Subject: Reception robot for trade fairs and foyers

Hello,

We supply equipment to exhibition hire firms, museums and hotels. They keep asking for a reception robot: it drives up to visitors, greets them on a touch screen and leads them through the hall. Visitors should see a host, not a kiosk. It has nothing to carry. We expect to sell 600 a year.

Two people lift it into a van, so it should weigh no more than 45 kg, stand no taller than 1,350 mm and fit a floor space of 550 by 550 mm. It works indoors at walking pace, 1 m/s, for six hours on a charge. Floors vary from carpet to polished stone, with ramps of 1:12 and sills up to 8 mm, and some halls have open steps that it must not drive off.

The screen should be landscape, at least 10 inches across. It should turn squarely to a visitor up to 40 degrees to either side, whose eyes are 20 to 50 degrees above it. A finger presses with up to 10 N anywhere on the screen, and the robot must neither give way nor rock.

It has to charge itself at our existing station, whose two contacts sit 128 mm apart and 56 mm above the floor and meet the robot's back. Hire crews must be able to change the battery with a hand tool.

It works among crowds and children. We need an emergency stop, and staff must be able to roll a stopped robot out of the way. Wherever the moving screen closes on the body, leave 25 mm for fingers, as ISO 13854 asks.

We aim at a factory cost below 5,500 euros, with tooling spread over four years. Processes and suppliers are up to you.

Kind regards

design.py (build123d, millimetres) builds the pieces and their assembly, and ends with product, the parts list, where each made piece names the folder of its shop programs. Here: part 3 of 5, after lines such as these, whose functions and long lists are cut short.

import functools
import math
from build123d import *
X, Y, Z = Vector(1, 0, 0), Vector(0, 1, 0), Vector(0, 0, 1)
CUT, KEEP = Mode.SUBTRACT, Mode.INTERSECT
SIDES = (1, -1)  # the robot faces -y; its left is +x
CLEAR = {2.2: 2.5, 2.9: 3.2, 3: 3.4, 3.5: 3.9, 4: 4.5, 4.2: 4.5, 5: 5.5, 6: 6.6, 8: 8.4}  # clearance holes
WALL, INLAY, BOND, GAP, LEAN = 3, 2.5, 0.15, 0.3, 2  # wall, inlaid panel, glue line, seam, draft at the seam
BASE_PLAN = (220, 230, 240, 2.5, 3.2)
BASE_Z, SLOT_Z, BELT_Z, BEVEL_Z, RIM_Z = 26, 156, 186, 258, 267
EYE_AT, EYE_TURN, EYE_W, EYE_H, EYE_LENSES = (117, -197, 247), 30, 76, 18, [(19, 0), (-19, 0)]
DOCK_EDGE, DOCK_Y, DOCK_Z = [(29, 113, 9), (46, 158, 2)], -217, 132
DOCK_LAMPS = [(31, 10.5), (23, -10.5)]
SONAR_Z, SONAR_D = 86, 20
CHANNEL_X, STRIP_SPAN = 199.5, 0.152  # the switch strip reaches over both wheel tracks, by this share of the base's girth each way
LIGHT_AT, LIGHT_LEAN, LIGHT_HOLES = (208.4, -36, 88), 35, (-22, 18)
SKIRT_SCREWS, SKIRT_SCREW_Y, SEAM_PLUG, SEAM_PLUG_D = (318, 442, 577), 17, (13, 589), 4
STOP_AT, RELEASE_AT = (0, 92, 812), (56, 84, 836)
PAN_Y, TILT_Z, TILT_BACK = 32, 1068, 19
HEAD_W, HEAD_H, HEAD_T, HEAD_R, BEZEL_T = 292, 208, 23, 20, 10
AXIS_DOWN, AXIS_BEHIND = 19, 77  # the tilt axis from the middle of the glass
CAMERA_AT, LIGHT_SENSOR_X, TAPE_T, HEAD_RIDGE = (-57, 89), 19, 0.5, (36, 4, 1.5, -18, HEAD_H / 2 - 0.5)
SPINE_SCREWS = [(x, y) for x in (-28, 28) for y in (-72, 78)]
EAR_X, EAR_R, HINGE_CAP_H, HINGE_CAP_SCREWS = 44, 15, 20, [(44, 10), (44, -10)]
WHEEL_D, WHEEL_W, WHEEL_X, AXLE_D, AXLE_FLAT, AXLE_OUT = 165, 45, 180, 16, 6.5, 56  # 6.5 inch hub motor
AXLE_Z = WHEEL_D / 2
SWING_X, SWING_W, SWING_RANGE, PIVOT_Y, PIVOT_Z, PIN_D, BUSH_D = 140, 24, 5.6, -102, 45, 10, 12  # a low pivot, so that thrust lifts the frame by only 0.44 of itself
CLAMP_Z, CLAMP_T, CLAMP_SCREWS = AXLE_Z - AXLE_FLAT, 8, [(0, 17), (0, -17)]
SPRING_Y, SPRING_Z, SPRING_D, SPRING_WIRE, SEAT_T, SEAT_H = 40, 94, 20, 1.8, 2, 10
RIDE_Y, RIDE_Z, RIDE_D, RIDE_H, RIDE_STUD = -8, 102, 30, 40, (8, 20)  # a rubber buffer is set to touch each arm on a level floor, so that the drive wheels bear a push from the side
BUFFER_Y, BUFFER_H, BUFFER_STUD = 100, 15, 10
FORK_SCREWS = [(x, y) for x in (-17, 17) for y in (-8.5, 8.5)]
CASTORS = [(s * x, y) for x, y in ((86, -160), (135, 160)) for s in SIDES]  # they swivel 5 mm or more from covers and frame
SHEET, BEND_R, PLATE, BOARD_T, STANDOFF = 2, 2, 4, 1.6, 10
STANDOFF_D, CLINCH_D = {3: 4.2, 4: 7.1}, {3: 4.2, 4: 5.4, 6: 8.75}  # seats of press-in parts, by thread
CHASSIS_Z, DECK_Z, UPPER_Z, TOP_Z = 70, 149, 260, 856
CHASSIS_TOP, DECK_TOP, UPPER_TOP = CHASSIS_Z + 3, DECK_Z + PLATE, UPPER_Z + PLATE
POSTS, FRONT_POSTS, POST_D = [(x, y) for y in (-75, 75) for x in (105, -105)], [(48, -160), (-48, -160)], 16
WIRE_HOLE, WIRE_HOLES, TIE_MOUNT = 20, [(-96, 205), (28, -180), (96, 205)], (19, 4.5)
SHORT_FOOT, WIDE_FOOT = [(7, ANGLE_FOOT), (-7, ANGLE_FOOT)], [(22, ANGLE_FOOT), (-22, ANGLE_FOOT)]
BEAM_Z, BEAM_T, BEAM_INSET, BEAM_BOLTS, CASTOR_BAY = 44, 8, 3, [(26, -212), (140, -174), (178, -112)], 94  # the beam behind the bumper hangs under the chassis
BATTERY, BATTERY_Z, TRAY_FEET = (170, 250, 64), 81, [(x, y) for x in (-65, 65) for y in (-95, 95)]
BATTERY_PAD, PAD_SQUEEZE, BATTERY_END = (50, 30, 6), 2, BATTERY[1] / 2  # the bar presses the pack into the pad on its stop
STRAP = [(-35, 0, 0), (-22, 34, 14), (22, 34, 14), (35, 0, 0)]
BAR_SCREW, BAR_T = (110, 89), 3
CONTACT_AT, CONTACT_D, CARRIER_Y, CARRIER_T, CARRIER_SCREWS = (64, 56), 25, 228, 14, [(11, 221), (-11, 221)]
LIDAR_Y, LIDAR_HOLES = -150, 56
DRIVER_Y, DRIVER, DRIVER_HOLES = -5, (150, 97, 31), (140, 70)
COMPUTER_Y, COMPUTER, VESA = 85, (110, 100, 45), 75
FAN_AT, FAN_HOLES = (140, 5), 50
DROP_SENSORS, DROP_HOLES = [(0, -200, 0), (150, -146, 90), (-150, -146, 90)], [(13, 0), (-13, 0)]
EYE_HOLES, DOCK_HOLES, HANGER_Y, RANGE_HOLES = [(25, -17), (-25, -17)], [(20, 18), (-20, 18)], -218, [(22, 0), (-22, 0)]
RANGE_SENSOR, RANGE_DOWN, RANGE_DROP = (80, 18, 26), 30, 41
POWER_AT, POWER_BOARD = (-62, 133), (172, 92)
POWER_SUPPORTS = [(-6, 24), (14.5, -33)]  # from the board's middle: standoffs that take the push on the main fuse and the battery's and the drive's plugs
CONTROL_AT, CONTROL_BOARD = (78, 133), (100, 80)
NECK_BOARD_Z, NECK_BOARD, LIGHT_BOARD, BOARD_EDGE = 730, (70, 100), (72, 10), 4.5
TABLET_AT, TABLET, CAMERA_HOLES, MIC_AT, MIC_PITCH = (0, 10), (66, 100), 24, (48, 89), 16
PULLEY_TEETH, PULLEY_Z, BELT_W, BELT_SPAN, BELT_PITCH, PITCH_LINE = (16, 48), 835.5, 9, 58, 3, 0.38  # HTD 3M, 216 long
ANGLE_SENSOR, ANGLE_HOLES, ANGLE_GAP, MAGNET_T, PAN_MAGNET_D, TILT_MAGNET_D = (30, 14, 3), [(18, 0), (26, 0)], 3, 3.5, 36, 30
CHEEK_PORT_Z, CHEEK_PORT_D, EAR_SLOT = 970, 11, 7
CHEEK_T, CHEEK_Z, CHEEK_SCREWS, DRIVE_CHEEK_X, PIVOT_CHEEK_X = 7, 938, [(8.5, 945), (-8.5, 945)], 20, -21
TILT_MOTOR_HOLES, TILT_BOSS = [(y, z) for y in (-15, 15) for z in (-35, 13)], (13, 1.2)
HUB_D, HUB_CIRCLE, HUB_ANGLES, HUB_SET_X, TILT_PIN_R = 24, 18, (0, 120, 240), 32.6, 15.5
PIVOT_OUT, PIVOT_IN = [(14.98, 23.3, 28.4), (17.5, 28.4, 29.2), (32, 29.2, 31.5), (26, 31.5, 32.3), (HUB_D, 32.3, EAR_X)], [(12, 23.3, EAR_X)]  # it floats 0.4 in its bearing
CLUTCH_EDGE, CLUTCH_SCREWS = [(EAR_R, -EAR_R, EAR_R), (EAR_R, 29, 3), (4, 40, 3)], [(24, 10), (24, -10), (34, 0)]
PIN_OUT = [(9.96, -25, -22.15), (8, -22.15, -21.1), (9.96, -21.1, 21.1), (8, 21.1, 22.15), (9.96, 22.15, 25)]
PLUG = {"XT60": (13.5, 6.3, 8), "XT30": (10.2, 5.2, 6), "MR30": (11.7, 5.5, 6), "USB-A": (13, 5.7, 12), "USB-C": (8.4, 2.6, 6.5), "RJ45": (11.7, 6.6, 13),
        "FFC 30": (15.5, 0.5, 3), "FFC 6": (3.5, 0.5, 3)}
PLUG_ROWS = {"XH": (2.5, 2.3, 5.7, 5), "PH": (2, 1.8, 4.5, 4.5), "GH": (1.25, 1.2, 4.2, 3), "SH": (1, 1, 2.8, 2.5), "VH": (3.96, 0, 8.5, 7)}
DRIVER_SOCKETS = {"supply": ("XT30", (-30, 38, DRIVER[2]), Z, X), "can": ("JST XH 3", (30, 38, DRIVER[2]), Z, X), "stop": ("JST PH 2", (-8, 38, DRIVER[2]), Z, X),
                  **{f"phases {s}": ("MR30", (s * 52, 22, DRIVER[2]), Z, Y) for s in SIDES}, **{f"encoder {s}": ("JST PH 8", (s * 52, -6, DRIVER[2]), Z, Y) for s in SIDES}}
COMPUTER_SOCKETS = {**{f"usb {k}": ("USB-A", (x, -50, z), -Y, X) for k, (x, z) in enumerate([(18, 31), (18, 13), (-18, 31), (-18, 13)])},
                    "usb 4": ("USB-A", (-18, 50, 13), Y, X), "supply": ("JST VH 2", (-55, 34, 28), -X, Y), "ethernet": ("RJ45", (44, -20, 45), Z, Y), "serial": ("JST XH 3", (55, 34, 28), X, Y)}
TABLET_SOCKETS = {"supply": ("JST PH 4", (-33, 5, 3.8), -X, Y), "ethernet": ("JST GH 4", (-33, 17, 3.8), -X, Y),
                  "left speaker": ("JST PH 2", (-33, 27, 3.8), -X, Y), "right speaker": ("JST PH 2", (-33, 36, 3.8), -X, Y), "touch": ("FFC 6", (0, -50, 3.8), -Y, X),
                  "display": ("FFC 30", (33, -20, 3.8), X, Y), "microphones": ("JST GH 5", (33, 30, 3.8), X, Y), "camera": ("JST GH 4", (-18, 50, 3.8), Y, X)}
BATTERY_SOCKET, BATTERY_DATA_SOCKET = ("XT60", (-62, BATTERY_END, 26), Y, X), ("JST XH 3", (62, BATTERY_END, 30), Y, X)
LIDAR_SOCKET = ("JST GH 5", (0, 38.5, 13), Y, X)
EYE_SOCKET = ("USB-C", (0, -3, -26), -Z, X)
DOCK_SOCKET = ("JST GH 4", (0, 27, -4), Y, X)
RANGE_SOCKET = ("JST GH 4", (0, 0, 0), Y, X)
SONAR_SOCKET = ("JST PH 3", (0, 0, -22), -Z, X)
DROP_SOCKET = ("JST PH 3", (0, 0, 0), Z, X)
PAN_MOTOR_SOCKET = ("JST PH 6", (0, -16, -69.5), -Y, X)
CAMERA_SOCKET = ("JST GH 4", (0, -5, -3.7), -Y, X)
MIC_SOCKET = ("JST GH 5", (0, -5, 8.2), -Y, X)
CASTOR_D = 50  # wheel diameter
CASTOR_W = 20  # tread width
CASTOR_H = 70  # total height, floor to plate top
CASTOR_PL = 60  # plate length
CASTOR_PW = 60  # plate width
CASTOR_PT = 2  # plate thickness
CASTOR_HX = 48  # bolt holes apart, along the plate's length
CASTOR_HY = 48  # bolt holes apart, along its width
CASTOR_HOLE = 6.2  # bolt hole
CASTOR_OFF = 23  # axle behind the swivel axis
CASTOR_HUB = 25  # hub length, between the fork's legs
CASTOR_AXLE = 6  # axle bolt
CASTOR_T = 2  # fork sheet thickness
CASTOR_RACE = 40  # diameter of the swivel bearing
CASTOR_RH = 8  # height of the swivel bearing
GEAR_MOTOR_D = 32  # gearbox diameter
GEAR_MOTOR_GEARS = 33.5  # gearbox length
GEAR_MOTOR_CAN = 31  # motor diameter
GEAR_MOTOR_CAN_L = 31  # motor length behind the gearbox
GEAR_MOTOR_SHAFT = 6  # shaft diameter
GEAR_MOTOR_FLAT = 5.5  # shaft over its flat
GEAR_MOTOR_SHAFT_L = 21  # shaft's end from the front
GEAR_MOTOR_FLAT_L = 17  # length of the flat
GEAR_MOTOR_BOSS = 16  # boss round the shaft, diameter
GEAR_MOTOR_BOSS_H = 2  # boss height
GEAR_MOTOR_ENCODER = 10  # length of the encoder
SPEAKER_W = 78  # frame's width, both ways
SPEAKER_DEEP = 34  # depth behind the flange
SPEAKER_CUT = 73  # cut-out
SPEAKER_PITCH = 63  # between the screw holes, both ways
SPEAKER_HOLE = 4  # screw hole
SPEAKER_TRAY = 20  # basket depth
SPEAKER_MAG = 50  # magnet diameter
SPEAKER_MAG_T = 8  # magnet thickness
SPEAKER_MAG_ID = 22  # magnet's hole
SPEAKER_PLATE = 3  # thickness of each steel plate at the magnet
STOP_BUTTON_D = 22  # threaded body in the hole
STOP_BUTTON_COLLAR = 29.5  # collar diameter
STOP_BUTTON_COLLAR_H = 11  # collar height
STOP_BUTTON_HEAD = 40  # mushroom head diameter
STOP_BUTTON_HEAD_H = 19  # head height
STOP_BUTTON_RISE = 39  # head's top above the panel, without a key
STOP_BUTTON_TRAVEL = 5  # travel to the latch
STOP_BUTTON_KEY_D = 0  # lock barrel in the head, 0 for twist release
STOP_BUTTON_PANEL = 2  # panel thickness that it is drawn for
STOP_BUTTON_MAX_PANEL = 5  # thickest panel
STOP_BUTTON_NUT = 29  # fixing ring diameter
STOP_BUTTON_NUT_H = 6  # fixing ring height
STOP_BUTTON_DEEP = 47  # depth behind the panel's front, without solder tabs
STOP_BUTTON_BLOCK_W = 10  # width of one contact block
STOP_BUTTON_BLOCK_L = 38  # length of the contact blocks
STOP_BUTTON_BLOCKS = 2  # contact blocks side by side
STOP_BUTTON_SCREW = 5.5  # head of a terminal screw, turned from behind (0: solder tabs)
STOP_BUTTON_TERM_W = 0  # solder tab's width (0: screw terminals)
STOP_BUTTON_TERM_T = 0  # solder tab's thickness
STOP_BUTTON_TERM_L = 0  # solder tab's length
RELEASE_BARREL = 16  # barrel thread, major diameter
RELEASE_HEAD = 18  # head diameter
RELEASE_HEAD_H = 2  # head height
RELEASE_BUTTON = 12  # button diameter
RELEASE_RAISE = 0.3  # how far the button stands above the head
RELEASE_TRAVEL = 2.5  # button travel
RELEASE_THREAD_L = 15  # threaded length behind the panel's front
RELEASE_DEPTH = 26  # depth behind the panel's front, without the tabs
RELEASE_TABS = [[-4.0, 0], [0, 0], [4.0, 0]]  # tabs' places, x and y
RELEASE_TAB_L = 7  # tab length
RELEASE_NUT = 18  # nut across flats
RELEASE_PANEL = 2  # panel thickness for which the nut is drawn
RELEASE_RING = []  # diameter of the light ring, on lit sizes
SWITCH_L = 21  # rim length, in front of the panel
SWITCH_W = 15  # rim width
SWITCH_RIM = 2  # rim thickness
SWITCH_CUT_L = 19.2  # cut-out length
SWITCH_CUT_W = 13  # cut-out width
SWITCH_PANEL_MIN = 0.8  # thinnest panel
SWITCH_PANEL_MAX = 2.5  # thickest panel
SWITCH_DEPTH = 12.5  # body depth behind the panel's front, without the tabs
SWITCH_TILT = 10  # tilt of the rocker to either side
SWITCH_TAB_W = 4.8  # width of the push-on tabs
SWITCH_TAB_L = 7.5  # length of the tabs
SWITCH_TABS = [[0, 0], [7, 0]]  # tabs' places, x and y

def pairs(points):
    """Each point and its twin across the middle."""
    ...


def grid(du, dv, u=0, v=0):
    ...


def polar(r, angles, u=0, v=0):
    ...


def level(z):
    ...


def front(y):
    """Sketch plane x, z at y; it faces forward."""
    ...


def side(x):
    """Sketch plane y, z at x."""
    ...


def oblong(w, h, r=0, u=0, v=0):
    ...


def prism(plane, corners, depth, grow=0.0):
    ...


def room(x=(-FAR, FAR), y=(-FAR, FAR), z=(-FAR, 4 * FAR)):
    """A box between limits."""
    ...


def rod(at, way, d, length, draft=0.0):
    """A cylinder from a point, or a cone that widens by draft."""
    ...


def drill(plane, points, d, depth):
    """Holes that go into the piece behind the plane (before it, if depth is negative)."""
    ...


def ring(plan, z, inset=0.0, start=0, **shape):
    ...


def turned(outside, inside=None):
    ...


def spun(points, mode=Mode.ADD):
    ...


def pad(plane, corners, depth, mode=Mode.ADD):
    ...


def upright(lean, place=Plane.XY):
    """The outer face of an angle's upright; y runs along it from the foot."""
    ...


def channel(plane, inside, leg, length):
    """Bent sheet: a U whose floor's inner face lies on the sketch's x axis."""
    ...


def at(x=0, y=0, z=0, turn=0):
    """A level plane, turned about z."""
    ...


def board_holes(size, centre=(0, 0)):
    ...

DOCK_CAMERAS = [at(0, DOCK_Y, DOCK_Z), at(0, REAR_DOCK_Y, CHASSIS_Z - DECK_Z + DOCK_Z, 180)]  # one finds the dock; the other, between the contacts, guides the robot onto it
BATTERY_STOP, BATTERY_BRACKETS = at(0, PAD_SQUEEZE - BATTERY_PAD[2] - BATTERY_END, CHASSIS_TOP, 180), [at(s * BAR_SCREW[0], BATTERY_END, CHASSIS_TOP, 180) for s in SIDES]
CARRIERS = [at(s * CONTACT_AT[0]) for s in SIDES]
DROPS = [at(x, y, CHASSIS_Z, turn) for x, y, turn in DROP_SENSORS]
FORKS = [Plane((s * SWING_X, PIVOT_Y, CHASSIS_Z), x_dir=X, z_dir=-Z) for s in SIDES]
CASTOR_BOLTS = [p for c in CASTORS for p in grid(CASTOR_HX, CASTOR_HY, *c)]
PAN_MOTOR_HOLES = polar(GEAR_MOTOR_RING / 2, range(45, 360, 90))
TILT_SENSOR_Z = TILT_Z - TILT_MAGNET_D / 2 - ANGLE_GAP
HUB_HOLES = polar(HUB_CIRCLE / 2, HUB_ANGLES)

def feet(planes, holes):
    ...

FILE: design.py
def make_head_plate():
    """In the head's frame: a spine with two ears that reach back to the tilt axis."""
    floor = INLAY - HEAD_T
    with BuildPart() as plate:
        channel(Plane((0, -AXIS_DOWN - EAR_R, floor), x_dir=X, z_dir=Y), 2 * EAR_X, AXIS_BEHIND + floor + EAR_R, 2 * EAR_R)
        pad(side(-50), oblong(2 * EAR_R, 200, EAR_R, -AXIS_DOWN, 100 - AXIS_BEHIND - EAR_R), 100, KEEP)
        pad(level(floor), oblong(2 * (EAR_X - BEND_R - 2), 168, 5, 0, 3), SHEET)
        drill(level(floor), SPINE_SCREWS, CLINCH_D[4], -SHEET)
        drill(level(floor), board_holes(TABLET, TABLET_AT), STANDOFF_D[3], -SHEET)
        ears = Plane((50, -AXIS_DOWN, -AXIS_BEHIND), x_dir=Z, z_dir=X)
        drill(ears, [(0, 0)], PIVOT_IN[0][0], 100)
        pad(ears, oblong(2 * EAR_R, EAR_SLOT, 0, -EAR_R), -100, CUT)  # the right ear slides over the head loom
        drill(ears, HUB_HOLES, CLEAR[3], 100)
        drill(ears, [(0, 0)], HUB_D + 0.8, 50)  # the drive hub goes in through the left ear
        drill(ears, CLUTCH_SCREWS, CLINCH_D[3], 50)
        drill(ears, HINGE_CAP_SCREWS, CLINCH_D[3], 100)
    return plate.part


# Standard parts

def hex_socket(z, across, depth):
    pad(level(z), [(*p, 0) for p in polar(across / math.sqrt(3), range(0, 360, 60))], -depth, CUT)


def make_screw(name):
    """ISO 4762 cap screws, ISO 7380 button heads, ISO 4026 set screws and pan-head screws for plastics."""
    kind, size = name.split()
    d, length = map(float, size.lstrip("M").split("x"))
    r = d / 2
    shank = [(0, -length), (0.77 * r, -length), (r, 0.12 * d - length), (r, 0)]
    with BuildPart() as screw:
        if kind == "ISO4762":
            head = {3: 5.5, 4: 7, 5: 8.5, 6: 10}[d] / 2
            spun(shank + [(head, 0), (head, 0.9 * d), (0.9 * head, d), (0, d)])
            hex_socket(d, 0.8 * d, 0.55 * d)
        elif kind == "ISO7380":
            head = {3: 5.7, 4: 7.6, 5: 9.5, 6: 10.5}[d] / 2
            spun(shank + [(head, 0), (head, 0.1 * d), (0.62 * head, 0.55 * d), (0, 0.55 * d)])
            hex_socket(0.55 * d, 0.63 * d, 0.35 * d)
        elif kind == "ISO4026":
            spun(shank + [(0, 0)])
            hex_socket(0, r, r)
        else:
            spun([(0, -length), (0.2 * r, -length), (r, 0.8 * d - length), (r, 0), (1.9 * r, 0), (1.9 * r, 0.48 * d), (1.25 * r, 0.83 * d), (0, 0.83 * d)])
            for turn in (0, 90):
                pad(at(z=0.83 * d, turn=turn), oblong(d, 0.2 * d), -0.45 * d, CUT)
    return screw.part


def make_sleeve(bore, *steps):
    """Rings, nuts, bushes and grommets: diameter, from and to for each step."""
    with BuildPart() as sleeve:
        spun([(bore / 2, steps[0][1])] + [(d / 2, z) for d, *span in steps for z in span] + [(bore / 2, steps[-1][2])])
    return sleeve.part


def make_clinch_nut(thread, d, height):
    return make_sleeve(thread, (CLINCH_D[thread], -0.9, 0), (d, 0, height))


def make_dowel(d, length):
    with BuildPart() as dowel:
        turned([(d + 0.01, 0, length)])  # m6
    return dowel.part


def make_clip(bore, outside, thickness, mouth):
    with BuildPart() as clip:
        add(make_sleeve(bore, (outside, 0, thickness)))
        pad(level(0), oblong(outside, mouth, 0, outside / 2), thickness, CUT)
    return clip.part


def make_bearing_ring(size, inner):
    bore, outside, width = size
    part = bore + 0.32 * (outside - bore)
    return make_sleeve(bore, (part, 0, width)) if inner else make_sleeve(part + 0.1, (outside, 0, width))


def make_disc_spring(size, height):
    """As fitted, pressed to this height; it stands on its inner edge."""
    outside, bore, thickness = size
    with BuildPart() as disc:
        spun([(bore / 2, 0), (outside / 2, height - thickness), (outside / 2, height), (bore / 2, thickness)])
    return disc.part


def make_thin_nut(thread, across_flats, height):
    with BuildPart() as nut:
        pad(level(0), [(*p, 0) for p in polar(across_flats / math.sqrt(3), range(0, 360, 60))], height)
        drill(level(height), [(0, 0)], thread, height)
    return nut.part


def make_buffer():
    with BuildPart() as buffer:
        spun([(0, -BUFFER_STUD), (2, -BUFFER_STUD), (2, 0), (7.5, 0), (7.5, BUFFER_H, 5), (0, BUFFER_H)])
    return buffer.part

def make_ride_buffer():
    stud, length = RIDE_STUD
    with BuildPart() as buffer:
        spun([(0, 0), (RIDE_D / 2, 0, 3), (RIDE_D / 2, RIDE_H), (stud / 2, RIDE_H), (stud / 2, RIDE_H + length), (0, RIDE_H + length)])
    return buffer.part


def make_seam_plug():
    r = SEAM_PLUG_D / 2 + 0.08  # over its ribs
    with BuildPart() as cap:
        spun([(0, -WALL), (r - 0.4, -WALL), (r, 0.6 - WALL), (r, 0), (4.5, 0), (4.5, 0.4), (3, 1), (0, 1)])
    return cap.part


def make_grommet(hole, panel):
    return make_sleeve(hole - 5, (hole + 5, -2, 0), (hole, 0, panel), (hole + 5, panel, panel + 2))


def make_tie_mount():
    width, height = TIE_MOUNT
    with BuildPart() as mount:
        pad(level(0), oblong(width, width, 2), 1.5)
        pad(level(0), oblong(10, 5), height)
        pad(level(1.5), oblong(5, 5), 2, CUT)
    return mount.part


def pitch_radius(teeth):
    return teeth * BELT_PITCH / math.tau


def make_pulley(teeth, bore, hub=0):
    """HTD 3M, with flanges; a hub has a set screw."""
    r = pitch_radius(teeth) - PITCH_LINE
    with BuildPart() as pulley:
        add(make_sleeve(bore, (2 * r + 4, -1, 0), (2 * r, 0, BELT_W + 1), (2 * r + 4, BELT_W + 1, BELT_W + 2)))
        drill(level(0), polar(r - 0.3, [k * 360 / teeth for k in range(teeth)]), 1.8, -BELT_W - 1)
        if hub:
            add(make_sleeve(bore, (hub, BELT_W + 2, BELT_W + 8)))
            drill(side(hub / 2), [(0, BELT_W + 5)], 3, hub / 2)
    return pulley.part


def make_timing_belt():
    def loop(more):
        small, large = (pitch_radius(n) + more for n in PULLEY_TEETH)
        a = math.degrees(math.asin((large - small) / BELT_SPAN))
        p, q = polar(large, (-a, 90, 180 + a)), polar(small, (180 + a, 270, -a), 0, -BELT_SPAN)
        return Face(Wire([Edge.make_three_point_arc(*p), Edge.make_line(p[2], q[0]), Edge.make_three_point_arc(*q), Edge.make_line(q[2], p[0])]))
    with BuildPart() as belt:
        extrude(loop(0.85), BELT_W, dir=Z)
        extrude(loop(0.01 - PITCH_LINE), BELT_W, dir=Z, mode=CUT)
    return belt.part


# Bought units

def sockets(*entries):
    for kind, mouth, way, row in entries:
        if kind in PLUG:
            w, h, depth = PLUG[kind]
        else:
            _, family, pins = kind.split()
            pitch, more, h, depth = PLUG_ROWS[family]
            w = pitch * int(pins) + more
        pad(Plane(mouth, x_dir=row, z_dir=way), oblong(w + 0.3, h + 0.3), -depth, CUT)


def make_hub_motor_stator():
    """The wound stator and the brake's magnet on the axle, which points along +z to the swing arm."""
    shoulder = WHEEL_X - SWING_X - SWING_W / 2
    with BuildPart() as stator:
        spun([(0, -19), (10, -19), (10, -3), (36, -3), (36, -13), (52, -13), (52, 13), (36, 13), (36, 3), (34, 3), (34, 16.7), (23, 16.7), (23, 3), (14, 3), (14, 14.9), (10, 14.9),
              (10, shoulder), (AXLE_D / 2 - 0.02, shoulder), (AXLE_D / 2 - 0.02, AXLE_OUT), (0, AXLE_OUT)])
        add([at(z=-13, turn=k * 360 / 27) * room((40, 53), (-1.5, 1.5), (0, 26)) for k in range(27)], mode=CUT)
        add(room(x=(AXLE_FLAT, 20), z=(shoulder, AXLE_OUT)), mode=CUT)
    return stator.part


def make_hub_motor_rotor():
    z = WHEEL_W / 2
    with BuildPart() as rotor:
        spun([(0, -z), (64, -z, 2), (64, z, 2), (10.05, z), (10.05, 15), (20, 15), (21, 17), (34, 17), (34, 19), (52.6, 19), (52.6, -19), (22, -19), (20, -11),
              (10.05, -11), (10.05, -19.1), (0, -19.1)])  # the inner cover carries the brake's disc
    return rotor.part


def make_hub_motor_tyre():
    z, r = WHEEL_W / 2, WHEEL_D / 2
    with BuildPart() as tyre:
        spun([(64, -z), (r, -z, 10), *[(r - d, v) for g in (-7, 7) for d, v in ((0, g - 1), (2, g - 1), (2, g + 1), (0, g + 1))], (r, z, 10), (64, z)])
    return tyre.part


def make_motor_shaft(d, flat, inside, outside, flat_length=12):
    with BuildPart() as shaft:
        turned([(d - 0.02, -inside, outside)])
        add(room(x=(flat - d / 2, d), z=(outside - flat_length, outside)), mode=CUT)
    return shaft.part


def make_tilt_motor():
    with BuildPart() as motor:
        pad(level(0), oblong(58, 40, 5, -11), -33)
        add([rod((-40, 0, -16.5), -X, 31.5, 52), rod((-92, 0, -16.5), -X, 29, 12), rod((0, 0, 0), Z, TILT_BOSS[0] - 0.03, TILT_BOSS[1])])
        drill(level(-30), [(0, 0)], 8.05, -40)
        drill(level(0), [(z, y) for y, z in TILT_MOTOR_HOLES], 4, 6)
    return motor.part


def make_battery():
    with BuildPart() as battery:
        pad(front(BATTERY[1] / 2), oblong(*BATTERY[::2], 5, 0, BATTERY[2] / 2), BATTERY[1])
        fillet(battery.faces().filter_by(Axis.Y).edges(), 4)
        strap = at(0, BATTERY_END - 2, 28)
        add(prism(strap, STRAP, 25) - prism(strap, STRAP, 25, -1.5))
        sockets(BATTERY_SOCKET, BATTERY_DATA_SOCKET)
    return battery.part


def make_lidar():
    with BuildPart() as lidar:
        pad(level(0), oblong(77, 77, 14), 17)
        spun([(0, 17), (36, 17), (34, 39, 4), (0, 39)])
        drill(level(0), grid(LIDAR_HOLES, LIDAR_HOLES), 3, -6)
        sockets(LIDAR_SOCKET)
    return lidar.part


def make_wheel_driver():
    with BuildPart() as driver:
        pad(level(0), oblong(*DRIVER[:2], 2), 4)
        pad(level(4), oblong(DRIVER[0] - 22, DRIVER[1], 2), DRIVER[2] - 4)
        add([prism(level(DRIVER[2]), oblong(4, 70, 0, x, -14), -8) for x in range(-36, 37, 8)], mode=CUT)
        drill(level(4), grid(*DRIVER_HOLES), CLEAR[4], 4)
        sockets(*DRIVER_SOCKETS.values())
    return driver.part


def make_navigation_computer():
    with BuildPart() as computer:
        pad(level(0), oblong(*COMPUTER[:2], 4), COMPUTER[2])
        add([prism(level(COMPUTER[2]), oblong(4, COMPUTER[1], 0, x), -6) for x in range(-32, 33, 8)], mode=CUT)
        drill(level(0), grid(VESA, VESA), 4, -8)
        sockets(*COMPUTER_SOCKETS.values())
    return computer.part


def make_interface_computer():
    with BuildPart() as computer:
        pad(level(0), oblong(*TABLET, 2), 1.2)
        pad(level(1.2), oblong(34, 50, 1, 0, -8), 3.5)
        for kind, mouth, way, row in TABLET_SOCKETS.values():
            pad(Plane(mouth, x_dir=row, z_dir=way), oblong(19 if kind == "FFC 30" else 11.5, 5.4), -6)
        sockets(*TABLET_SOCKETS.values())
        drill(level(1.2), board_holes(TABLET), 3.2, 1.2)
    return computer.part


def make_depth_camera():
    """In the frame of its recess."""
    top = UPPER_Z - EYE_AT[2]
    with BuildPart() as camera:
        pad(level(-4), oblong(72, 23, 3, 0, top - 11.5), -22)
        drill(level(-4), [(0, 0), *EYE_LENSES], 8, 1)
        drill(front(top), EYE_HOLES, 3, -5)
        sockets(EYE_SOCKET)
    return camera.part


def make_dock_camera():
    """From the middle of the lower window."""
    with BuildPart() as camera:
        pad(front(27), oblong(56, 2 * (DECK_Z - DOCK_Z), 3), 22.5)
        pad(front(8.5), oblong(70, 30, 3), 4)
        add([rod((0, 5, 0), -Y, 13.5, 6.5), *[rod((x, 5, z), -Y, 4.5, 6.8) for x, z in pairs(DOCK_LAMPS)]])
        drill(front(-1.5), [(0, 0)], 8, 0.8)
        drill(level(DECK_Z - DOCK_Z), DOCK_HOLES, 3, 6)
        sockets(DOCK_SOCKET)
    return camera.part


def make_range_sensor():
    with BuildPart() as sensor:
        pad(front(0), oblong(*RANGE_SENSOR[:2], 3), RANGE_SENSOR[2])
        drill(front(0), RANGE_HOLES, 3, -6)
        sockets(RANGE_SOCKET)
    return sensor.part


def make_ultrasonic_sensor():
    r = SONAR_D / 2 - 0.1
    with BuildPart() as sensor:
        spun([(0, -22), (r, -22), (r, -8), (r + 0.5, -3.8), (r + 0.5, -3.3), (r, -3.3), (r, 0), (12, 0), (11, 1.5), (8, 1.5), (7.5, 0.7), (0, 0.7)])
        sockets(SONAR_SOCKET)
    return sensor.part


def make_drop_sensor():
    with BuildPart() as sensor:
        pad(level(0), oblong(34, 13, 3), -3)
        pad(level(0), oblong(18, 13, 1), -8)
        drill(level(-8), [(4, 0), (-4, 0)], 5, -1)
        drill(level(0), DROP_HOLES, CLEAR[3], 3)
        sockets(DROP_SOCKET)
    return sensor.part


def make_angle_sensor():
    """Its head looks along -x at the magnet's rim."""
    length, width, foot = ANGLE_SENSOR
    with BuildPart() as sensor:
        pad(level(0), oblong(length, width, 1, length / 2), foot)
        pad(level(0), oblong(12, width, 1, 6), 2 * foot)
        drill(level(foot), ANGLE_HOLES, 3.2, foot)
    return sensor.part


def make_bumper_switch():
    def section(z):
        inset = z / (SLOT_Z - 4) - 1 - BOND  # the lower shell's draft
        inner, outer = (ring(BASE_PLAN, z, inset - t).edge().trim(0.5 - STRIP_SPAN, 0.5 + STRIP_SPAN) for t in (0, 2.8))
        return Wire([inner, Edge.make_line(inner @ 1, outer @ 1), outer, Edge.make_line(outer @ 0, inner @ 0)])
    with BuildPart() as strip:
        add(Solid.make_loft([section(35), section(49)], True))
    return strip.part


def make_fan():
    with BuildPart() as fan:
        pad(level(0), oblong(60, 60, 5), 15)
        drill(level(15), [(0, 0)], 57, 15)
        drill(level(15), grid(FAN_HOLES, FAN_HOLES), 4.3, 15)
        add(rod((0, 0, 0), Z, 29, 14))
        add([at(turn=a) * room((10, 29.5), (-1.5, 1.5), (0, 2.4)) for a in range(0, 360, 120)])
        add([at(z=8.5, turn=k * 360 / 7) * Rot(35) * room((12, 26.5), (-7, 7), (-0.5, 0.5)) for k in range(7)])
    return fan.part


def make_charge_socket():
    with BuildPart() as jack:
        add(make_sleeve(0, (6.5, -13, -8), (8, -8, 0), (10, 0, 2)))
        add(make_sleeve(2, (5.7, -7, 2)), mode=CUT)
    return jack.part


def make_face_camera():
    with BuildPart() as camera:
        pad(level(0), oblong(CAMERA_HOLES + 14, 12, 1, 3.5), -1.2)
        add([rod((0, 0, 0), Z, 8, BEZEL_T - 1.6), rod((LIGHT_SENSOR_X, 0, 0), Z, 3.4, BEZEL_T - 1.6), room((-4.5, 4.5), (-5, 0), (-6.4, -1))])
        drill(level(0), pairs([(CAMERA_HOLES / 2, 0)]), CLEAR[2.2], 1.2)
        sockets(CAMERA_SOCKET)
    return camera.part


def make_microphone_array():
    with BuildPart() as array:
        pad(level(0), oblong(4 * MIC_PITCH, 10, 1), 2.2)
        add(room((-5, 5), (-5, 0), (2, 10.9)))
        drill(level(0), [(MIC_PITCH * (k - 1.5), 0) for k in range(4)], 2, -1)
        sockets(MIC_SOCKET)
    return array.part


# Circuit boards

def make_board(size, supports=()):
    with BuildPart() as board:
        pad(level(0), oblong(*size, 3), BOARD_T)
        drill(level(BOARD_T), [*board_holes(size), *supports], 3.2, BOARD_T)
    return board.part


def make_power_board():
    return make_board(POWER_BOARD, POWER_SUPPORTS)


def make_motion_controller():
    return make_board(CONTROL_BOARD)


def make_neck_board():
    return make_board(NECK_BOARD)


def make_light_board():
    with BuildPart() as board:
        pad(level(0), oblong(*LIGHT_BOARD, 1), BOARD_T)
        drill(level(BOARD_T), [(u, 0) for u in LIGHT_HOLES], CLEAR[2.2], BOARD_T)
    return board.part


# Castor, pan gear motor, speaker, buttons and main switch

def make_castor_plate():
    with BuildPart() as plate:
        with Locations((0, 0, -CASTOR_PT / 2)):
            Box(CASTOR_PL, CASTOR_PW, CASTOR_PT)
        fillet(plate.edges().filter_by(Axis.Z), 2.5 * CASTOR_PT)
        with GridLocations(CASTOR_HX, CASTOR_HY, 2, 2):
            Hole(CASTOR_HOLE / 2)
        with Locations((0, 0, -CASTOR_PT)):  # upper ball race
            Cone(0.36 * CASTOR_RACE, 0.46 * CASTOR_RACE, 0.45 * CASTOR_RH, rotation=(180, 0, 0), align=(Align.CENTER, Align.CENTER, Align.MIN))
        floor = CASTOR_PT + CASTOR_RH + CASTOR_T
        with Locations((0, 0, -floor / 2 - 0.2)):  # king pin, riveted under the fork
            Cylinder(CASTOR_AXLE / 2 + 1, floor + 0.4 - CASTOR_PT)
        with Locations((0, 0, -floor - 0.2)):
            Cone(0.8 * CASTOR_AXLE + 1, 0.6 * CASTOR_AXLE, 0.3 * CASTOR_AXLE, rotation=(180, 0, 0), align=(Align.CENTER, Align.CENTER, Align.MIN))
        Cylinder(0.8 * CASTOR_AXLE, CASTOR_PT, mode=Mode.SUBTRACT)  # the pin's head lies sunk in the plate
    return plate.part


def make_castor_fork():
    top, axle = -CASTOR_PT - CASTOR_RH, CASTOR_D / 2 - CASTOR_H
    with BuildPart() as fork:
        with BuildSketch(Plane.YZ):  # bent sheet: a crown and two legs
            with Locations((0, top - CASTOR_H)):
                RectangleRounded(CASTOR_HUB + 2 * CASTOR_T, 2 * CASTOR_H, 2.5 * CASTOR_T)
                RectangleRounded(CASTOR_HUB, 2 * CASTOR_H - 2 * CASTOR_T, 1.5 * CASTOR_T, mode=Mode.SUBTRACT)
        extrude(amount=2 * CASTOR_D, both=True)
        with BuildSketch(Plane.XZ):  # outline from the side
            with Locations((-CASTOR_OFF, axle)):
                Circle(1.3 * CASTOR_AXLE)
            with Locations((0, top - CASTOR_RH / 2)):
                Rectangle(CASTOR_RACE, CASTOR_RH)
            make_hull()
        extrude(amount=CASTOR_D, both=True, mode=Mode.INTERSECT)
        with Locations((0, 0, top)):  # lower ball race
            Cone(CASTOR_RACE / 2, 0.46 * CASTOR_RACE, 0.5 * CASTOR_RH, align=(Align.CENTER, Align.CENTER, Align.MIN))
        with Locations((0, 0, top)):
            Cylinder(CASTOR_AXLE / 2 + 1.1, 3 * CASTOR_RH, mode=Mode.SUBTRACT)
        with Locations(Location((-CASTOR_OFF, 0, axle), (90, 0, 0))):
            Cylinder(CASTOR_AXLE / 2, CASTOR_HUB + 2 * CASTOR_T + 1.6 * CASTOR_AXLE)
        for side in (-1, 1):  # bolt head and nut
            with BuildSketch(Plane((-CASTOR_OFF, side * (CASTOR_HUB / 2 + CASTOR_T), axle), (1, 0, 0), (0, side, 0))):
                RegularPolygon(0.8 * CASTOR_AXLE, 6, major_radius=False)
            extrude(amount=0.65 * CASTOR_AXLE)
    return fork.part


def make_castor_wheel():
    with BuildPart() as wheel:
        with Locations(Location((-CASTOR_OFF, 0, CASTOR_D / 2 - CASTOR_H), (90, 0, 0))):
            Cylinder(CASTOR_D / 2, CASTOR_W)
        fillet(wheel.edges().filter_by(GeomType.CIRCLE), 0.16 * CASTOR_W)
        for side in (-1, 1):
            with Locations(Location((-CASTOR_OFF, side * CASTOR_W / 2, CASTOR_D / 2 - CASTOR_H), (90, 0, 0))):
                Cylinder(0.38 * CASTOR_D, 0.06 * CASTOR_W, mode=Mode.SUBTRACT)  # the rim lies in from the tread
                Cylinder(0.33 * CASTOR_D, 0.6 * CASTOR_W, mode=Mode.SUBTRACT)
        with Locations(Location((-CASTOR_OFF, 0, CASTOR_D / 2 - CASTOR_H), (90, 0, 0))):
            Cylinder(0.9 * CASTOR_AXLE + 2, CASTOR_HUB - 0.4)
            Cylinder(CASTOR_AXLE / 2 + 0.1, 2 * CASTOR_HUB, mode=Mode.SUBTRACT)
    return wheel.part


def make_pan_motor():
    end = -GEAR_MOTOR_GEARS - GEAR_MOTOR_CAN_L
    _, mouth, way, row = PAN_MOTOR_SOCKET
    with BuildPart() as motor:
        turned([(GEAR_MOTOR_CAN - 2, end - GEAR_MOTOR_ENCODER, end), (GEAR_MOTOR_CAN, end, -GEAR_MOTOR_GEARS), (GEAR_MOTOR_D, -GEAR_MOTOR_GEARS, 0), (GEAR_MOTOR_BOSS, 0, GEAR_MOTOR_BOSS_H)])
        pad(Plane(mouth, x_dir=row, z_dir=way), oblong(15.5, 6.5), -8)
        sockets(PAN_MOTOR_SOCKET)
        drill(level(GEAR_MOTOR_BOSS_H), [(0, 0)], GEAR_MOTOR_SHAFT + 0.05, GEAR_MOTOR_BOSS_H + 10)
        drill(level(0), PAN_MOTOR_HOLES, 3, 6)
    return motor.part


def make_pan_motor_shaft():
    return make_motor_shaft(GEAR_MOTOR_SHAFT, GEAR_MOTOR_FLAT, 9.9, GEAR_MOTOR_SHAFT_L, GEAR_MOTOR_FLAT_L)


def make_speaker_frame():
    a, b = SPEAKER_CUT / 2 - 1.5, min(SPEAKER_MAG / 2 + 3, SPEAKER_CUT / 2 - 2)
    with BuildPart() as frame:
        with BuildSketch(Plane.XZ):  # 0.8 mm sheet, pressed to a bowl
            with BuildLine():
                Polyline((0, -SPEAKER_TRAY), (b, -SPEAKER_TRAY), (a + 0.9, 0), (a + 0.9, 0.8), (a, 0.8), (b - 0.9, -SPEAKER_TRAY + 0.8), (0, -SPEAKER_TRAY + 0.8), close=True)
            make_face()
        revolve(axis=Axis.Z)
        with PolarLocations((a + b) / 2, 4):
            with Locations((0, 0, -SPEAKER_TRAY * 0.48)):
                Box(12, SPEAKER_CUT * 0.42, SPEAKER_TRAY * 0.5, mode=Mode.SUBTRACT)  # windows behind the cone
        with BuildSketch():
            with BuildSketch(mode=Mode.PRIVATE) as rounds:
                Circle(SPEAKER_W / 2)
                with GridLocations(SPEAKER_PITCH, SPEAKER_PITCH, 2, 2):
                    Circle(SPEAKER_HOLE)
            make_hull(rounds.sketch.edges())
            Circle(a, mode=Mode.SUBTRACT)
            with GridLocations(SPEAKER_PITCH, SPEAKER_PITCH, 2, 2):
                Circle(SPEAKER_HOLE / 2, mode=Mode.SUBTRACT)
        extrude(amount=0.8)
        with Locations((0, 0, -SPEAKER_TRAY), (0, 0, -SPEAKER_TRAY - SPEAKER_PLATE - SPEAKER_MAG_T)):
            Cylinder(SPEAKER_MAG / 2 - 1, SPEAKER_PLATE, align=(Align.CENTER, Align.CENTER, Align.MAX))
        with Locations((0, 0, -SPEAKER_TRAY)):
            Cylinder(SPEAKER_MAG_ID / 2 - 2, SPEAKER_DEEP - SPEAKER_TRAY, align=(Align.CENTER, Align.CENTER, Align.MAX))  # the pole
    return frame.part


def make_speaker_magnet():
    with BuildPart() as magnet:
        with Locations((0, 0, -SPEAKER_TRAY - SPEAKER_PLATE)):
            Cylinder(SPEAKER_MAG / 2, SPEAKER_MAG_T, align=(Align.CENTER, Align.CENTER, Align.MAX))
            Cylinder(SPEAKER_MAG_ID / 2, SPEAKER_MAG_T, align=(Align.CENTER, Align.CENTER, Align.MAX), mode=Mode.SUBTRACT)
        chamfer(magnet.edges().filter_by(GeomType.CIRCLE), 0.5)
    return magnet.part


def make_speaker_cone():
    a, c, low, roll = SPEAKER_CUT / 2 - 1.5, SPEAKER_MAG_ID / 2 - 1.4, -SPEAKER_TRAY + 2.5, 0.08 * SPEAKER_W
    with BuildPart() as cone:
        with BuildSketch(Plane.XZ):  # edge, half-round roll, cone and dust cap: one curve drawn twice, 0.4 mm apart
            with BuildLine():
                for z in (0.8, 1.2):
                    Line((a + 1.5, z), (a - 0.5, z))
                    ThreePointArc((a - 0.5, z), (a - 0.5 - roll / 2, z + 0.35 * roll), (a - 0.5 - roll, z))
                    Line((a - 0.5 - roll, z), (c, low + z))
                    ThreePointArc((c, low + z), (c / 2, low + z + 0.26 * c), (0, low + z + 0.35 * c))
                Line((a + 1.5, 0.8), (a + 1.5, 1.2))
                Line((0, low + 0.35 * c + 0.8), (0, low + 0.35 * c + 1.2))
            make_face()
        revolve(axis=Axis.Z)
        with BuildSketch(Plane.XY.offset(0.8)):  # the card ring that holds the edge down
            Circle(SPEAKER_W / 2 - 0.5)
            Circle(a + 0.5, mode=Mode.SUBTRACT)
            with GridLocations(SPEAKER_PITCH, SPEAKER_PITCH, 2, 2):
                Circle(SPEAKER_HOLE, mode=Mode.SUBTRACT)
        extrude(amount=1.2)
    return cone.part


def make_speaker_terminals():
    inner = SPEAKER_MAG / 2 - 0.9
    long = min(SPEAKER_CUT / 2 - 0.8, SPEAKER_MAG / 2 + 8) - inner  # so that the tags pass the cut-out
    with BuildPart() as terminals:
        with Locations((0, -inner, -SPEAKER_TRAY)):
            Box(10, 2.8, 1, align=(Align.CENTER, Align.MAX, Align.MAX))  # fibre board under the bowl's floor
        with Locations((-3, -inner, -SPEAKER_TRAY - 1), (3, -inner, -SPEAKER_TRAY - 1)):
            Box(2.4, long, 0.5, align=(Align.CENTER, Align.MAX, Align.MAX))
    return terminals.part


def make_stop_button_body():
    with BuildPart() as body:
        Cylinder(STOP_BUTTON_COLLAR / 2, STOP_BUTTON_COLLAR_H, align=(Align.CENTER, Align.CENTER, Align.MIN))
        fillet(body.edges().group_by(Axis.Z)[-1], 1.2)
        Cylinder(STOP_BUTTON_D / 2, STOP_BUTTON_MAX_PANEL + STOP_BUTTON_NUT_H + 2, rotation=(180, 0, 0), align=(Align.CENTER, Align.CENTER, Align.MIN))
        with Locations((0, 0, STOP_BUTTON_COLLAR_H)):
            Cylinder(0.41 * STOP_BUTTON_D + 0.15, 2 * STOP_BUTTON_TRAVEL + 2, mode=Mode.SUBTRACT)  # the head's stem slides here
    return body.part


def make_stop_button_head():
    with BuildPart() as head:
        with Locations((0, 0, STOP_BUTTON_RISE - STOP_BUTTON_HEAD_H / 2)):
            Cylinder(STOP_BUTTON_HEAD / 2, STOP_BUTTON_HEAD_H)
        fillet(head.edges().group_by(Axis.Z)[-1], 0.5 * STOP_BUTTON_HEAD_H)
        fillet(head.edges().group_by(Axis.Z)[0], 1.5)
        with Locations((0, 0, STOP_BUTTON_COLLAR_H - 0.8)):
            Cylinder(0.41 * STOP_BUTTON_D, STOP_BUTTON_RISE - STOP_BUTTON_COLLAR_H - 2, align=(Align.CENTER, Align.CENTER, Align.MIN))
        if STOP_BUTTON_KEY_D:
            with Locations((0, 0, STOP_BUTTON_RISE - 1)):
                Cylinder(STOP_BUTTON_KEY_D / 2, 5, align=(Align.CENTER, Align.CENTER, Align.MIN))
            with Locations((0, 0, STOP_BUTTON_RISE + 4)):
                Box(2, 0.55 * STOP_BUTTON_KEY_D, 6, mode=Mode.SUBTRACT)  # keyway
        else:
            with BuildSketch(Plane.XY.offset(STOP_BUTTON_RISE)):  # arrows that show the way to turn
                for a in (0, 120, 240):
                    SlotArc(CenterArc((0, 0), 0.19 * STOP_BUTTON_HEAD, a, 60), 0.035 * STOP_BUTTON_HEAD)
                    with Locations(Location((0.19 * STOP_BUTTON_HEAD * math.cos(math.radians(a)), 0.19 * STOP_BUTTON_HEAD * math.sin(math.radians(a)), 0), (0, 0, a + 30))):
                        RegularPolygon(0.07 * STOP_BUTTON_HEAD, 3)
            extrude(amount=-0.7, mode=Mode.SUBTRACT)
    return head.part


def make_stop_button_nut():
    with BuildPart() as nut:
        with Locations((0, 0, -STOP_BUTTON_PANEL - STOP_BUTTON_NUT_H / 2)):
            Cylinder(STOP_BUTTON_NUT / 2, STOP_BUTTON_NUT_H)
            with PolarLocations(STOP_BUTTON_NUT / 2, 12):
                Cylinder(0.05 * STOP_BUTTON_NUT, STOP_BUTTON_NUT_H, mode=Mode.SUBTRACT)
            Cylinder(STOP_BUTTON_D / 2, STOP_BUTTON_NUT_H, mode=Mode.SUBTRACT)
    return nut.part


def make_stop_button_contacts():
    top = -STOP_BUTTON_MAX_PANEL - STOP_BUTTON_NUT_H - 2
    with BuildPart() as contacts:
        with Locations((0, 0, top - 3)):
            Box(STOP_BUTTON_COLLAR, STOP_BUTTON_COLLAR, 6)  # coupling on the body's end
        fillet(contacts.edges().filter_by(Axis.Z), 2)
        with Locations((0, 0, (top - 6 - STOP_BUTTON_DEEP) / 2)):
            with GridLocations(STOP_BUTTON_BLOCK_W, 0, STOP_BUTTON_BLOCKS, 1):
                Box(STOP_BUTTON_BLOCK_W - 0.3, STOP_BUTTON_BLOCK_L, STOP_BUTTON_DEEP + top - 6)
        if STOP_BUTTON_SCREW:
            with GridLocations(STOP_BUTTON_BLOCK_W, STOP_BUTTON_BLOCK_L, STOP_BUTTON_BLOCKS, 2):
                with Locations((0, 0, 8 - STOP_BUTTON_DEEP)):
                    Box(4.5, 12, 4.5, mode=Mode.SUBTRACT)  # the wire goes in at the block's end
            with GridLocations(STOP_BUTTON_BLOCK_W, STOP_BUTTON_BLOCK_L - 10, STOP_BUTTON_BLOCKS, 2):
                with Locations((0, 0, -STOP_BUTTON_DEEP)):
                    Cylinder(STOP_BUTTON_SCREW / 2 + 0.5, 6, mode=Mode.SUBTRACT)
                with Locations((0, 0, 2.2 - STOP_BUTTON_DEEP)):
                    Cylinder(STOP_BUTTON_SCREW / 2, 2.4)  # terminal screw, sunk
                with Locations((0, 0, 1 - STOP_BUTTON_DEEP)):
                    Box(STOP_BUTTON_SCREW, 1, 1.6, mode=Mode.SUBTRACT)
        else:
            with Locations((0, 0, -STOP_BUTTON_DEEP - STOP_BUTTON_TERM_L / 2)):
                with GridLocations(STOP_BUTTON_BLOCK_W, STOP_BUTTON_BLOCK_L - 1.6 * STOP_BUTTON_TERM_W, STOP_BUTTON_BLOCKS, 2):
                    Box(STOP_BUTTON_TERM_W, STOP_BUTTON_TERM_T, STOP_BUTTON_TERM_L)
    return contacts.part


def make_release_body():
    with BuildPart() as body:
        with Locations((0, 0, RELEASE_HEAD_H / 2)):
            Cylinder(RELEASE_HEAD / 2, RELEASE_HEAD_H)
        chamfer(body.edges().sort_by(Axis.Z)[-1], 0.8)
        with Locations((0, 0, -RELEASE_THREAD_L / 2)):
            Cylinder(RELEASE_BARREL / 2, RELEASE_THREAD_L)
        with Locations((0, 0, -RELEASE_DEPTH / 2)):
            Cylinder(RELEASE_BARREL / 2 - 1, RELEASE_DEPTH)  # plastic switch block
        with Locations(*[(x, y, -RELEASE_DEPTH - RELEASE_TAB_L / 2) for x, y in RELEASE_TABS]):
            Box(0.5, 2.2 if RELEASE_BARREL < 14 else 2.8, RELEASE_TAB_L)
        with Locations(*[Location((x, y, -RELEASE_DEPTH - RELEASE_TAB_L + 2), (0, 90, 0)) for x, y in RELEASE_TABS]):
            Cylinder(0.6, 1, mode=Mode.SUBTRACT)
        for ring in RELEASE_RING:  # light ring round the button
            with Locations((0, 0, RELEASE_HEAD_H)):
                Cylinder(ring / 2, 0.5, mode=Mode.SUBTRACT)
        with Locations((0, 0, RELEASE_HEAD_H - 2.6 - RELEASE_TRAVEL)):
            Cylinder(RELEASE_BUTTON / 2 + 0.1, 9, align=(Align.CENTER, Align.CENTER, Align.MIN), mode=Mode.SUBTRACT)
    return body.part


def make_release_button():
    with BuildPart() as button:
        with Locations((0, 0, RELEASE_HEAD_H - 2.5)):
            Cylinder(RELEASE_BUTTON / 2, 2.5 + RELEASE_RAISE, align=(Align.CENTER, Align.CENTER, Align.MIN))
        fillet(button.edges().sort_by(Axis.Z)[-1], 0.25)
    return button.part


def make_release_nut():
    with BuildPart() as nut:
        with BuildSketch(Plane.XY.offset(-RELEASE_PANEL)):
            RegularPolygon(RELEASE_NUT / 2, 6, major_radius=False)
            Circle(RELEASE_BARREL / 2 + 0.04, mode=Mode.SUBTRACT)
        extrude(amount=-3)
    return nut.part


def make_switch_housing():
    with BuildPart() as housing:
        with Locations((0, 0, SWITCH_RIM / 2)):
            Box(SWITCH_L, SWITCH_W, SWITCH_RIM)
        fillet(housing.edges().filter_by(Axis.Z), 1)
        chamfer(housing.faces().sort_by(Axis.Z)[-1].edges(), 0.5)
        with Locations((0, 0, -SWITCH_DEPTH / 2)):
            Box(SWITCH_CUT_L - 0.3, SWITCH_CUT_W - 0.3, SWITCH_DEPTH)
        with BuildSketch(Plane.XZ):  # snap wedges at both ends; their slopes take every panel thickness
            end = SWITCH_CUT_L / 2 - 0.2
            Polygon((end, -SWITCH_PANEL_MIN), (end + 0.75, -SWITCH_PANEL_MAX - 0.4), (end, -SWITCH_DEPTH * 0.65), align=None)
            mirror(about=Plane.YZ)
        extrude(amount=SWITCH_CUT_W * 0.22, both=True)
        with Locations((0, 0, -2.5 - SWITCH_L / 10)):  # well for the rocker
            Box(SWITCH_CUT_L - 2.3, SWITCH_CUT_W - 1.7, SWITCH_L, align=(Align.CENTER, Align.CENTER, Align.MIN), mode=Mode.SUBTRACT)
        with Locations(Location((0, 0, SWITCH_RIM / 2), (90, 0, 0))):
            Cylinder(0.65, SWITCH_CUT_W - 0.8, mode=Mode.SUBTRACT)  # the rocker's pivots snap in here
        with Locations(*[(x, y, -SWITCH_DEPTH - SWITCH_TAB_L / 2) for x, y in SWITCH_TABS]):
            Box(0.8, SWITCH_TAB_W, SWITCH_TAB_L)
        with Locations(*[Location((x, y, -SWITCH_DEPTH - SWITCH_TAB_L * 0.6), (0, 90, 0)) for x, y in SWITCH_TABS]):
            Cylinder(SWITCH_TAB_W / 7, 2, mode=Mode.SUBTRACT)
    return housing.part


def make_switch_rocker():
    r, slope = SWITCH_CUT_L / 2 - 1.3, math.tan(math.radians(SWITCH_TILT))
    top = SWITCH_RIM / 2 + 0.3  # height of the V's bottom above the pivot
    with BuildPart() as level:
        with BuildSketch(Plane.XZ):
            Circle(r)
            Polygon((0, top), (r, top + r * slope), (r, -2), (-r, -2), (-r, top + r * slope), align=None, mode=Mode.INTERSECT)
        extrude(amount=SWITCH_CUT_W / 2 - 1, both=True)
        with Locations(Location((0, 0, 0), (90, 0, 0))):
            Cylinder(0.6, SWITCH_CUT_W - 0.9)
        with BuildSketch(Plane(Location((0.55 * r, 0, top + 0.55 * r * slope), (0, -SWITCH_TILT, 0)))):
            Rectangle(r * 0.4, 0.6)  # I: on
        extrude(amount=-0.2, mode=Mode.SUBTRACT)
        with BuildSketch(Plane(Location((-0.55 * r, 0, top + 0.55 * r * slope), (0, SWITCH_TILT, 0)))):
            Circle(r * 0.2)  # O: off
            Circle(r * 0.2 - 0.5, mode=Mode.SUBTRACT)
        extrude(amount=-0.2, mode=Mode.SUBTRACT)
    with BuildPart() as rocker:
        with Locations(Location((0, 0, SWITCH_RIM / 2), (0, -SWITCH_TILT, 0))):
            add(level.part)
    return rocker.part


# Assembly: each step notes where its copies stand, which body they move with, and what they are joined to

PLACES, BODIES, JOINS = {}, {"frame": []}, []
HAND = {1: "left", -1: "right"}
NECK = at(0, PAN_Y)
HEAD = Plane(Location((0, PAN_Y, TILT_Z), (90 - TILT_BACK, 0, 0)) * Pos(0, AXIS_DOWN, AXIS_BEHIND))
TILT_MOTOR = Plane((DRIVE_CHEEK_X, PAN_Y, TILT_Z), x_dir=Z, z_dir=X)
DRIVE_AXIS = Plane((0, PAN_Y, TILT_Z), x_dir=Y, z_dir=X)  # the shaft's flat and the hub's set screw face the back
SONAR = Plane((0, -BASE_PLAN[1] - 0.52, SONAR_Z), x_dir=X, z_dir=-Y)
STOP = Plane(STOP_AT, x_dir=Z, z_dir=Y)
RELEASE = Plane(RELEASE_AT, x_dir=Z, z_dir=Y)
TILT_SENSOR = Plane((PIVOT_CHEEK_X - CHEEK_T, PAN_Y, TILT_SENSOR_Z), x_dir=-Z, z_dir=-X)


def shifted(plane, u=0, v=0, w=0):
    return Plane(plane.location * Pos(u, v, w))


def flipped(plane):
    return Plane(plane.origin, x_dir=plane.x_dir, z_dir=-plane.z_dir)


def across(x, y, z, s, up=Z):
    return Plane((x, y, z), x_dir=up, z_dir=X * s)


def tilt_axis(s, x=0):
    return across(s * x, PAN_Y, TILT_Z, s, HEAD.z_dir)


def hung(x, y, z, turn=0):
    return flipped(at(x, y, z, turn))

# Self-adhesive tie mounts, by the copy that they stick on; the cable runs along x
TIE_MOUNTS = {
    "Chassis-1": {"dock": hung(-58, 182, CHASSIS_Z), "rear camera": hung(42, 168, CHASSIS_Z, 10)},
    "Scanner deck-1": {"floor": at(126, 14, DECK_TOP, -90), "left light": at(165, 84, DECK_TOP, 160), "right light": at(-165, 84, DECK_TOP, 20), "across": at(-40, 70, DECK_TOP),
                       "floor side": hung(124, -98, DECK_Z, -90), "floor front": hung(-95, -165, DECK_Z, 180),
                       "dock camera": hung(-58, -138, DECK_Z, 180), "dock camera side": hung(-124, -102, DECK_Z, 90)},
    "Upper deck-1": {"left fan": at(130, 88, UPPER_TOP, -60), "right fan": at(-130, 88, UPPER_TOP, 60), "fan": hung(-15, 135, UPPER_Z), "return": hung(46, 142, UPPER_Z, -40),
                     "range": hung(0, -135, UPPER_Z, 90), "range rear": hung(28, 5, UPPER_Z, 90), "left eye": hung(68, -122, UPPER_Z, 130), "right eye": hung(-68, -122, UPPER_Z, 50)},
    "Pivot cheek-1": {"cheek": across(PIVOT_CHEEK_X, PAN_Y + 10, 1000, 1), "tilt angle": across(PIVOT_CHEEK_X - CHEEK_T, PAN_Y, 996, -1)},
    "Head back-1": {"head": Plane(HEAD.location * at(-64, 8, INLAY - HEAD_T, 90).location)}}
MOUNTED = {}


def put(piece, places=Plane.XY, way=Z, travel=60, body="frame", **joins):
    """One step of the order. joins: the kind of join and the copy, or copies, that it is made to."""
    names = []
    for place in places if isinstance(places, list) else [places]:
        PLACES.setdefault(piece, []).append(place)
        names.append(f"{piece}-{len(PLACES[piece])}")
    BODIES.setdefault(body, []).extend(names)
    JOINS.extend([name, other, how] for name in names for how, to in joins.items() for other in (to if isinstance(to, list) else [to]))
    return {"put": names, "from": way, "travel": travel}


def unit(*steps):
    return {**steps[0], "put": [name for step in steps for name in step["put"]]}


def last(piece):
    return f"{piece}-{len(PLACES[piece])}"


def screw_name(size):
    kind, thread = size.split(" ", 1)
    return {"ISO4762": "Cap screw", "ISO7380": "Button screw", "ISO4026": "Set screw", "TAPPING": "Plastics screw"}[kind] + " " + thread


SCREWS = {}


def screws(size, plane, points=((0, 0),), back=False, body="frame"):
    """Screws whose heads bear on the plane, from its front or from its back."""
    SCREWS[screw_name(size)] = plain = size.removesuffix(" with thread lock")
    places = [flipped(shifted(plane, *p[:2])) if back else shifted(plane, *p[:2]) for p in points]
    return put(screw_name(size), places, places[0].z_dir, float(plain.split("x")[1]) + 4, body)


def clinch_nuts(thread, plane, points, sheet, back=False, body="frame"):
    """Nuts that are pressed into a sheet from the plane's front or from its back."""
    places = [flipped(shifted(plane, *p)) if back else shifted(plane, *p) for p in points]
    return put(f"Clinch nut M{thread}", places, places[0].z_dir, 30, body, press=last(sheet))


def group(name, way, travel, *steps):
    return [{"group": name, "steps": list(steps)}, {"put": ["@" + name], "from": way, "travel": travel}]


def tie_mounts(copy, body="frame"):
    steps = []
    for name, place in TIE_MOUNTS[copy].items():
        steps.append(put("Tie mount", place, place.z_dir, 20, body, glue=copy))
        MOUNTED[name] = last("Tie mount")
    return steps


def from_below(size, points, lower=0):
    return screws(size, level(CHASSIS_Z - lower), points, True)


def chassis_steps():
    return [
        put("Chassis"),
        put("Clinch nut", [at(*p, CHASSIS_TOP) for p in CASTOR_BOLTS], press="Chassis-1"),
        *[step for k, (x, y) in enumerate(CASTORS, 1) for place in [at(x, y, CHASSIS_Z, -90)] for step in (
            unit(put("Castor plate", place, -Z), put("Castor fork", place, body=f"castor fork {k}"), put("Castor wheel", place, body=f"castor wheel {k}")),
            from_below("ISO7380 M6x10 with thread lock", grid(CASTOR_HX, CASTOR_HY, x, y), CASTOR_PT))],
        put("Small grommet", [at(*p, CHASSIS_Z) for p in WIRE_HOLES]), *tie_mounts("Chassis-1"),
        put("Rubber buffer", [at(s * SWING_X, BUFFER_Y, CHASSIS_TOP) for s in SIDES]),
        put("Lower post", [at(*p, CHASSIS_TOP) for p in POSTS + FRONT_POSTS]), from_below("ISO7380 M6x16", POSTS + FRONT_POSTS),
        *group("tray", Z, 100, put("Battery tray", at(z=BATTERY_Z)), put("Tray standoff", [flipped(at(*p, BATTERY_Z)) for p in TRAY_FEET], press="Battery tray-1")),
        from_below("ISO7380 M4x8", TRAY_FEET),
        *group("battery stop", Z, 100, put("Battery stop", BATTERY_STOP), clinch_nuts(4, BATTERY_STOP.offset(SHEET), WIDE_FOOT, "Battery stop"),
               put("Battery pad", shifted(upright(0, BATTERY_STOP), 0, 28), Y, glue="Battery stop-1")),
        *[step for s, place in zip(SIDES, BATTERY_BRACKETS) for step in group(
            f"{HAND[s]} battery bracket", Z, 100, put("Battery bracket", place), clinch_nuts(4, place.offset(SHEET), SHORT_FOOT, "Battery bracket"),
            clinch_nuts(4, front(BATTERY_END - SHEET), [(s * BAR_SCREW[0], BAR_SCREW[1])], "Battery bracket"))],
        from_below("ISO7380 M4x8", feet([BATTERY_STOP], WIDE_FOOT) + feet(BATTERY_BRACKETS, SHORT_FOOT)),
        put("Drop sensor", DROPS, -Z, 80), from_below("ISO7380 M3x6", feet(DROPS, DROP_HOLES), 3),
        *[step for s, place in zip(SIDES, CARRIERS) for step in group(
            f"{HAND[s]} contact", -Z, 80, put("Contact carrier", place),
            put("Charging contact", Plane((place.origin.X, CARRIER_Y, CONTACT_AT[1]), z_dir=Y), Y, press=last("Contact carrier")))],
        screws("ISO4762 M4x12", level(CHASSIS_TOP), feet(CARRIERS, CARRIER_SCREWS)),
        put("Dock camera", DOCK_CAMERAS[1], -Z), screws("ISO7380 M3x8", level(CHASSIS_TOP), feet(DOCK_CAMERAS[1:], DOCK_HOLES))]


def suspension_steps(s):
    x, arm, wheel, fork = s * SWING_X, f"{HAND[s]} swing arm", f"{HAND[s]} wheel", FORKS[s < 0]
    hub = across(s * WHEEL_X, 0, AXLE_Z, -s, -Z)
    return [
        *group(arm, X * s, 130, put("Swing arm", at(x), body=arm),
               *[put("Pivot bush", across(x + k * SWING_W / 2, PIVOT_Y, PIVOT_Z, k), X * k, 20, arm, press=last("Swing arm")) for k in SIDES],
               put("Pivot fork", fork, -Y), put("Pivot pin", across(x, PIVOT_Y, PIVOT_Z, s), X * s, 100),
               put("Pin clip", [across(x + k * (PIN_OUT[3][1] + 0.02), PIVOT_Y, PIVOT_Z, k) for k in SIDES], -Z),
               put("Spring seat", at(x, SPRING_Y, SPRING_Z), body=arm), screws("ISO7380 M4x16 with thread lock", at(x, SPRING_Y, SPRING_Z + SEAT_H), body=arm),
               unit(put("Hub motor stator", hub, X * s, 80, arm), put("Hub motor rotor", hub, body=wheel), put("Hub motor tyre", hub, body=wheel)),
               put("Axle clamp", at(x, 0, CLAMP_Z - CLAMP_T), -Z, 80, arm), screws("ISO4762 M6x20 with thread lock", at(x, 0, CLAMP_Z - CLAMP_T), CLAMP_SCREWS, True, arm)),
        screws("ISO4762 M4x12 with thread lock", level(CHASSIS_TOP), feet([fork], FORK_SCREWS)),
        put("Wheel spring", at(x, SPRING_Y, SPRING_Z + SEAT_T))]


def beam_steps():
    return [put("Beam spacer", [at(*p, BEAM_Z + BEAM_T) for p in pairs(BEAM_BOLTS)], -Z), put("Bumper beam", way=-Z),
            screws("ISO4762 M6x30", level(CHASSIS_TOP), pairs(BEAM_BOLTS))]
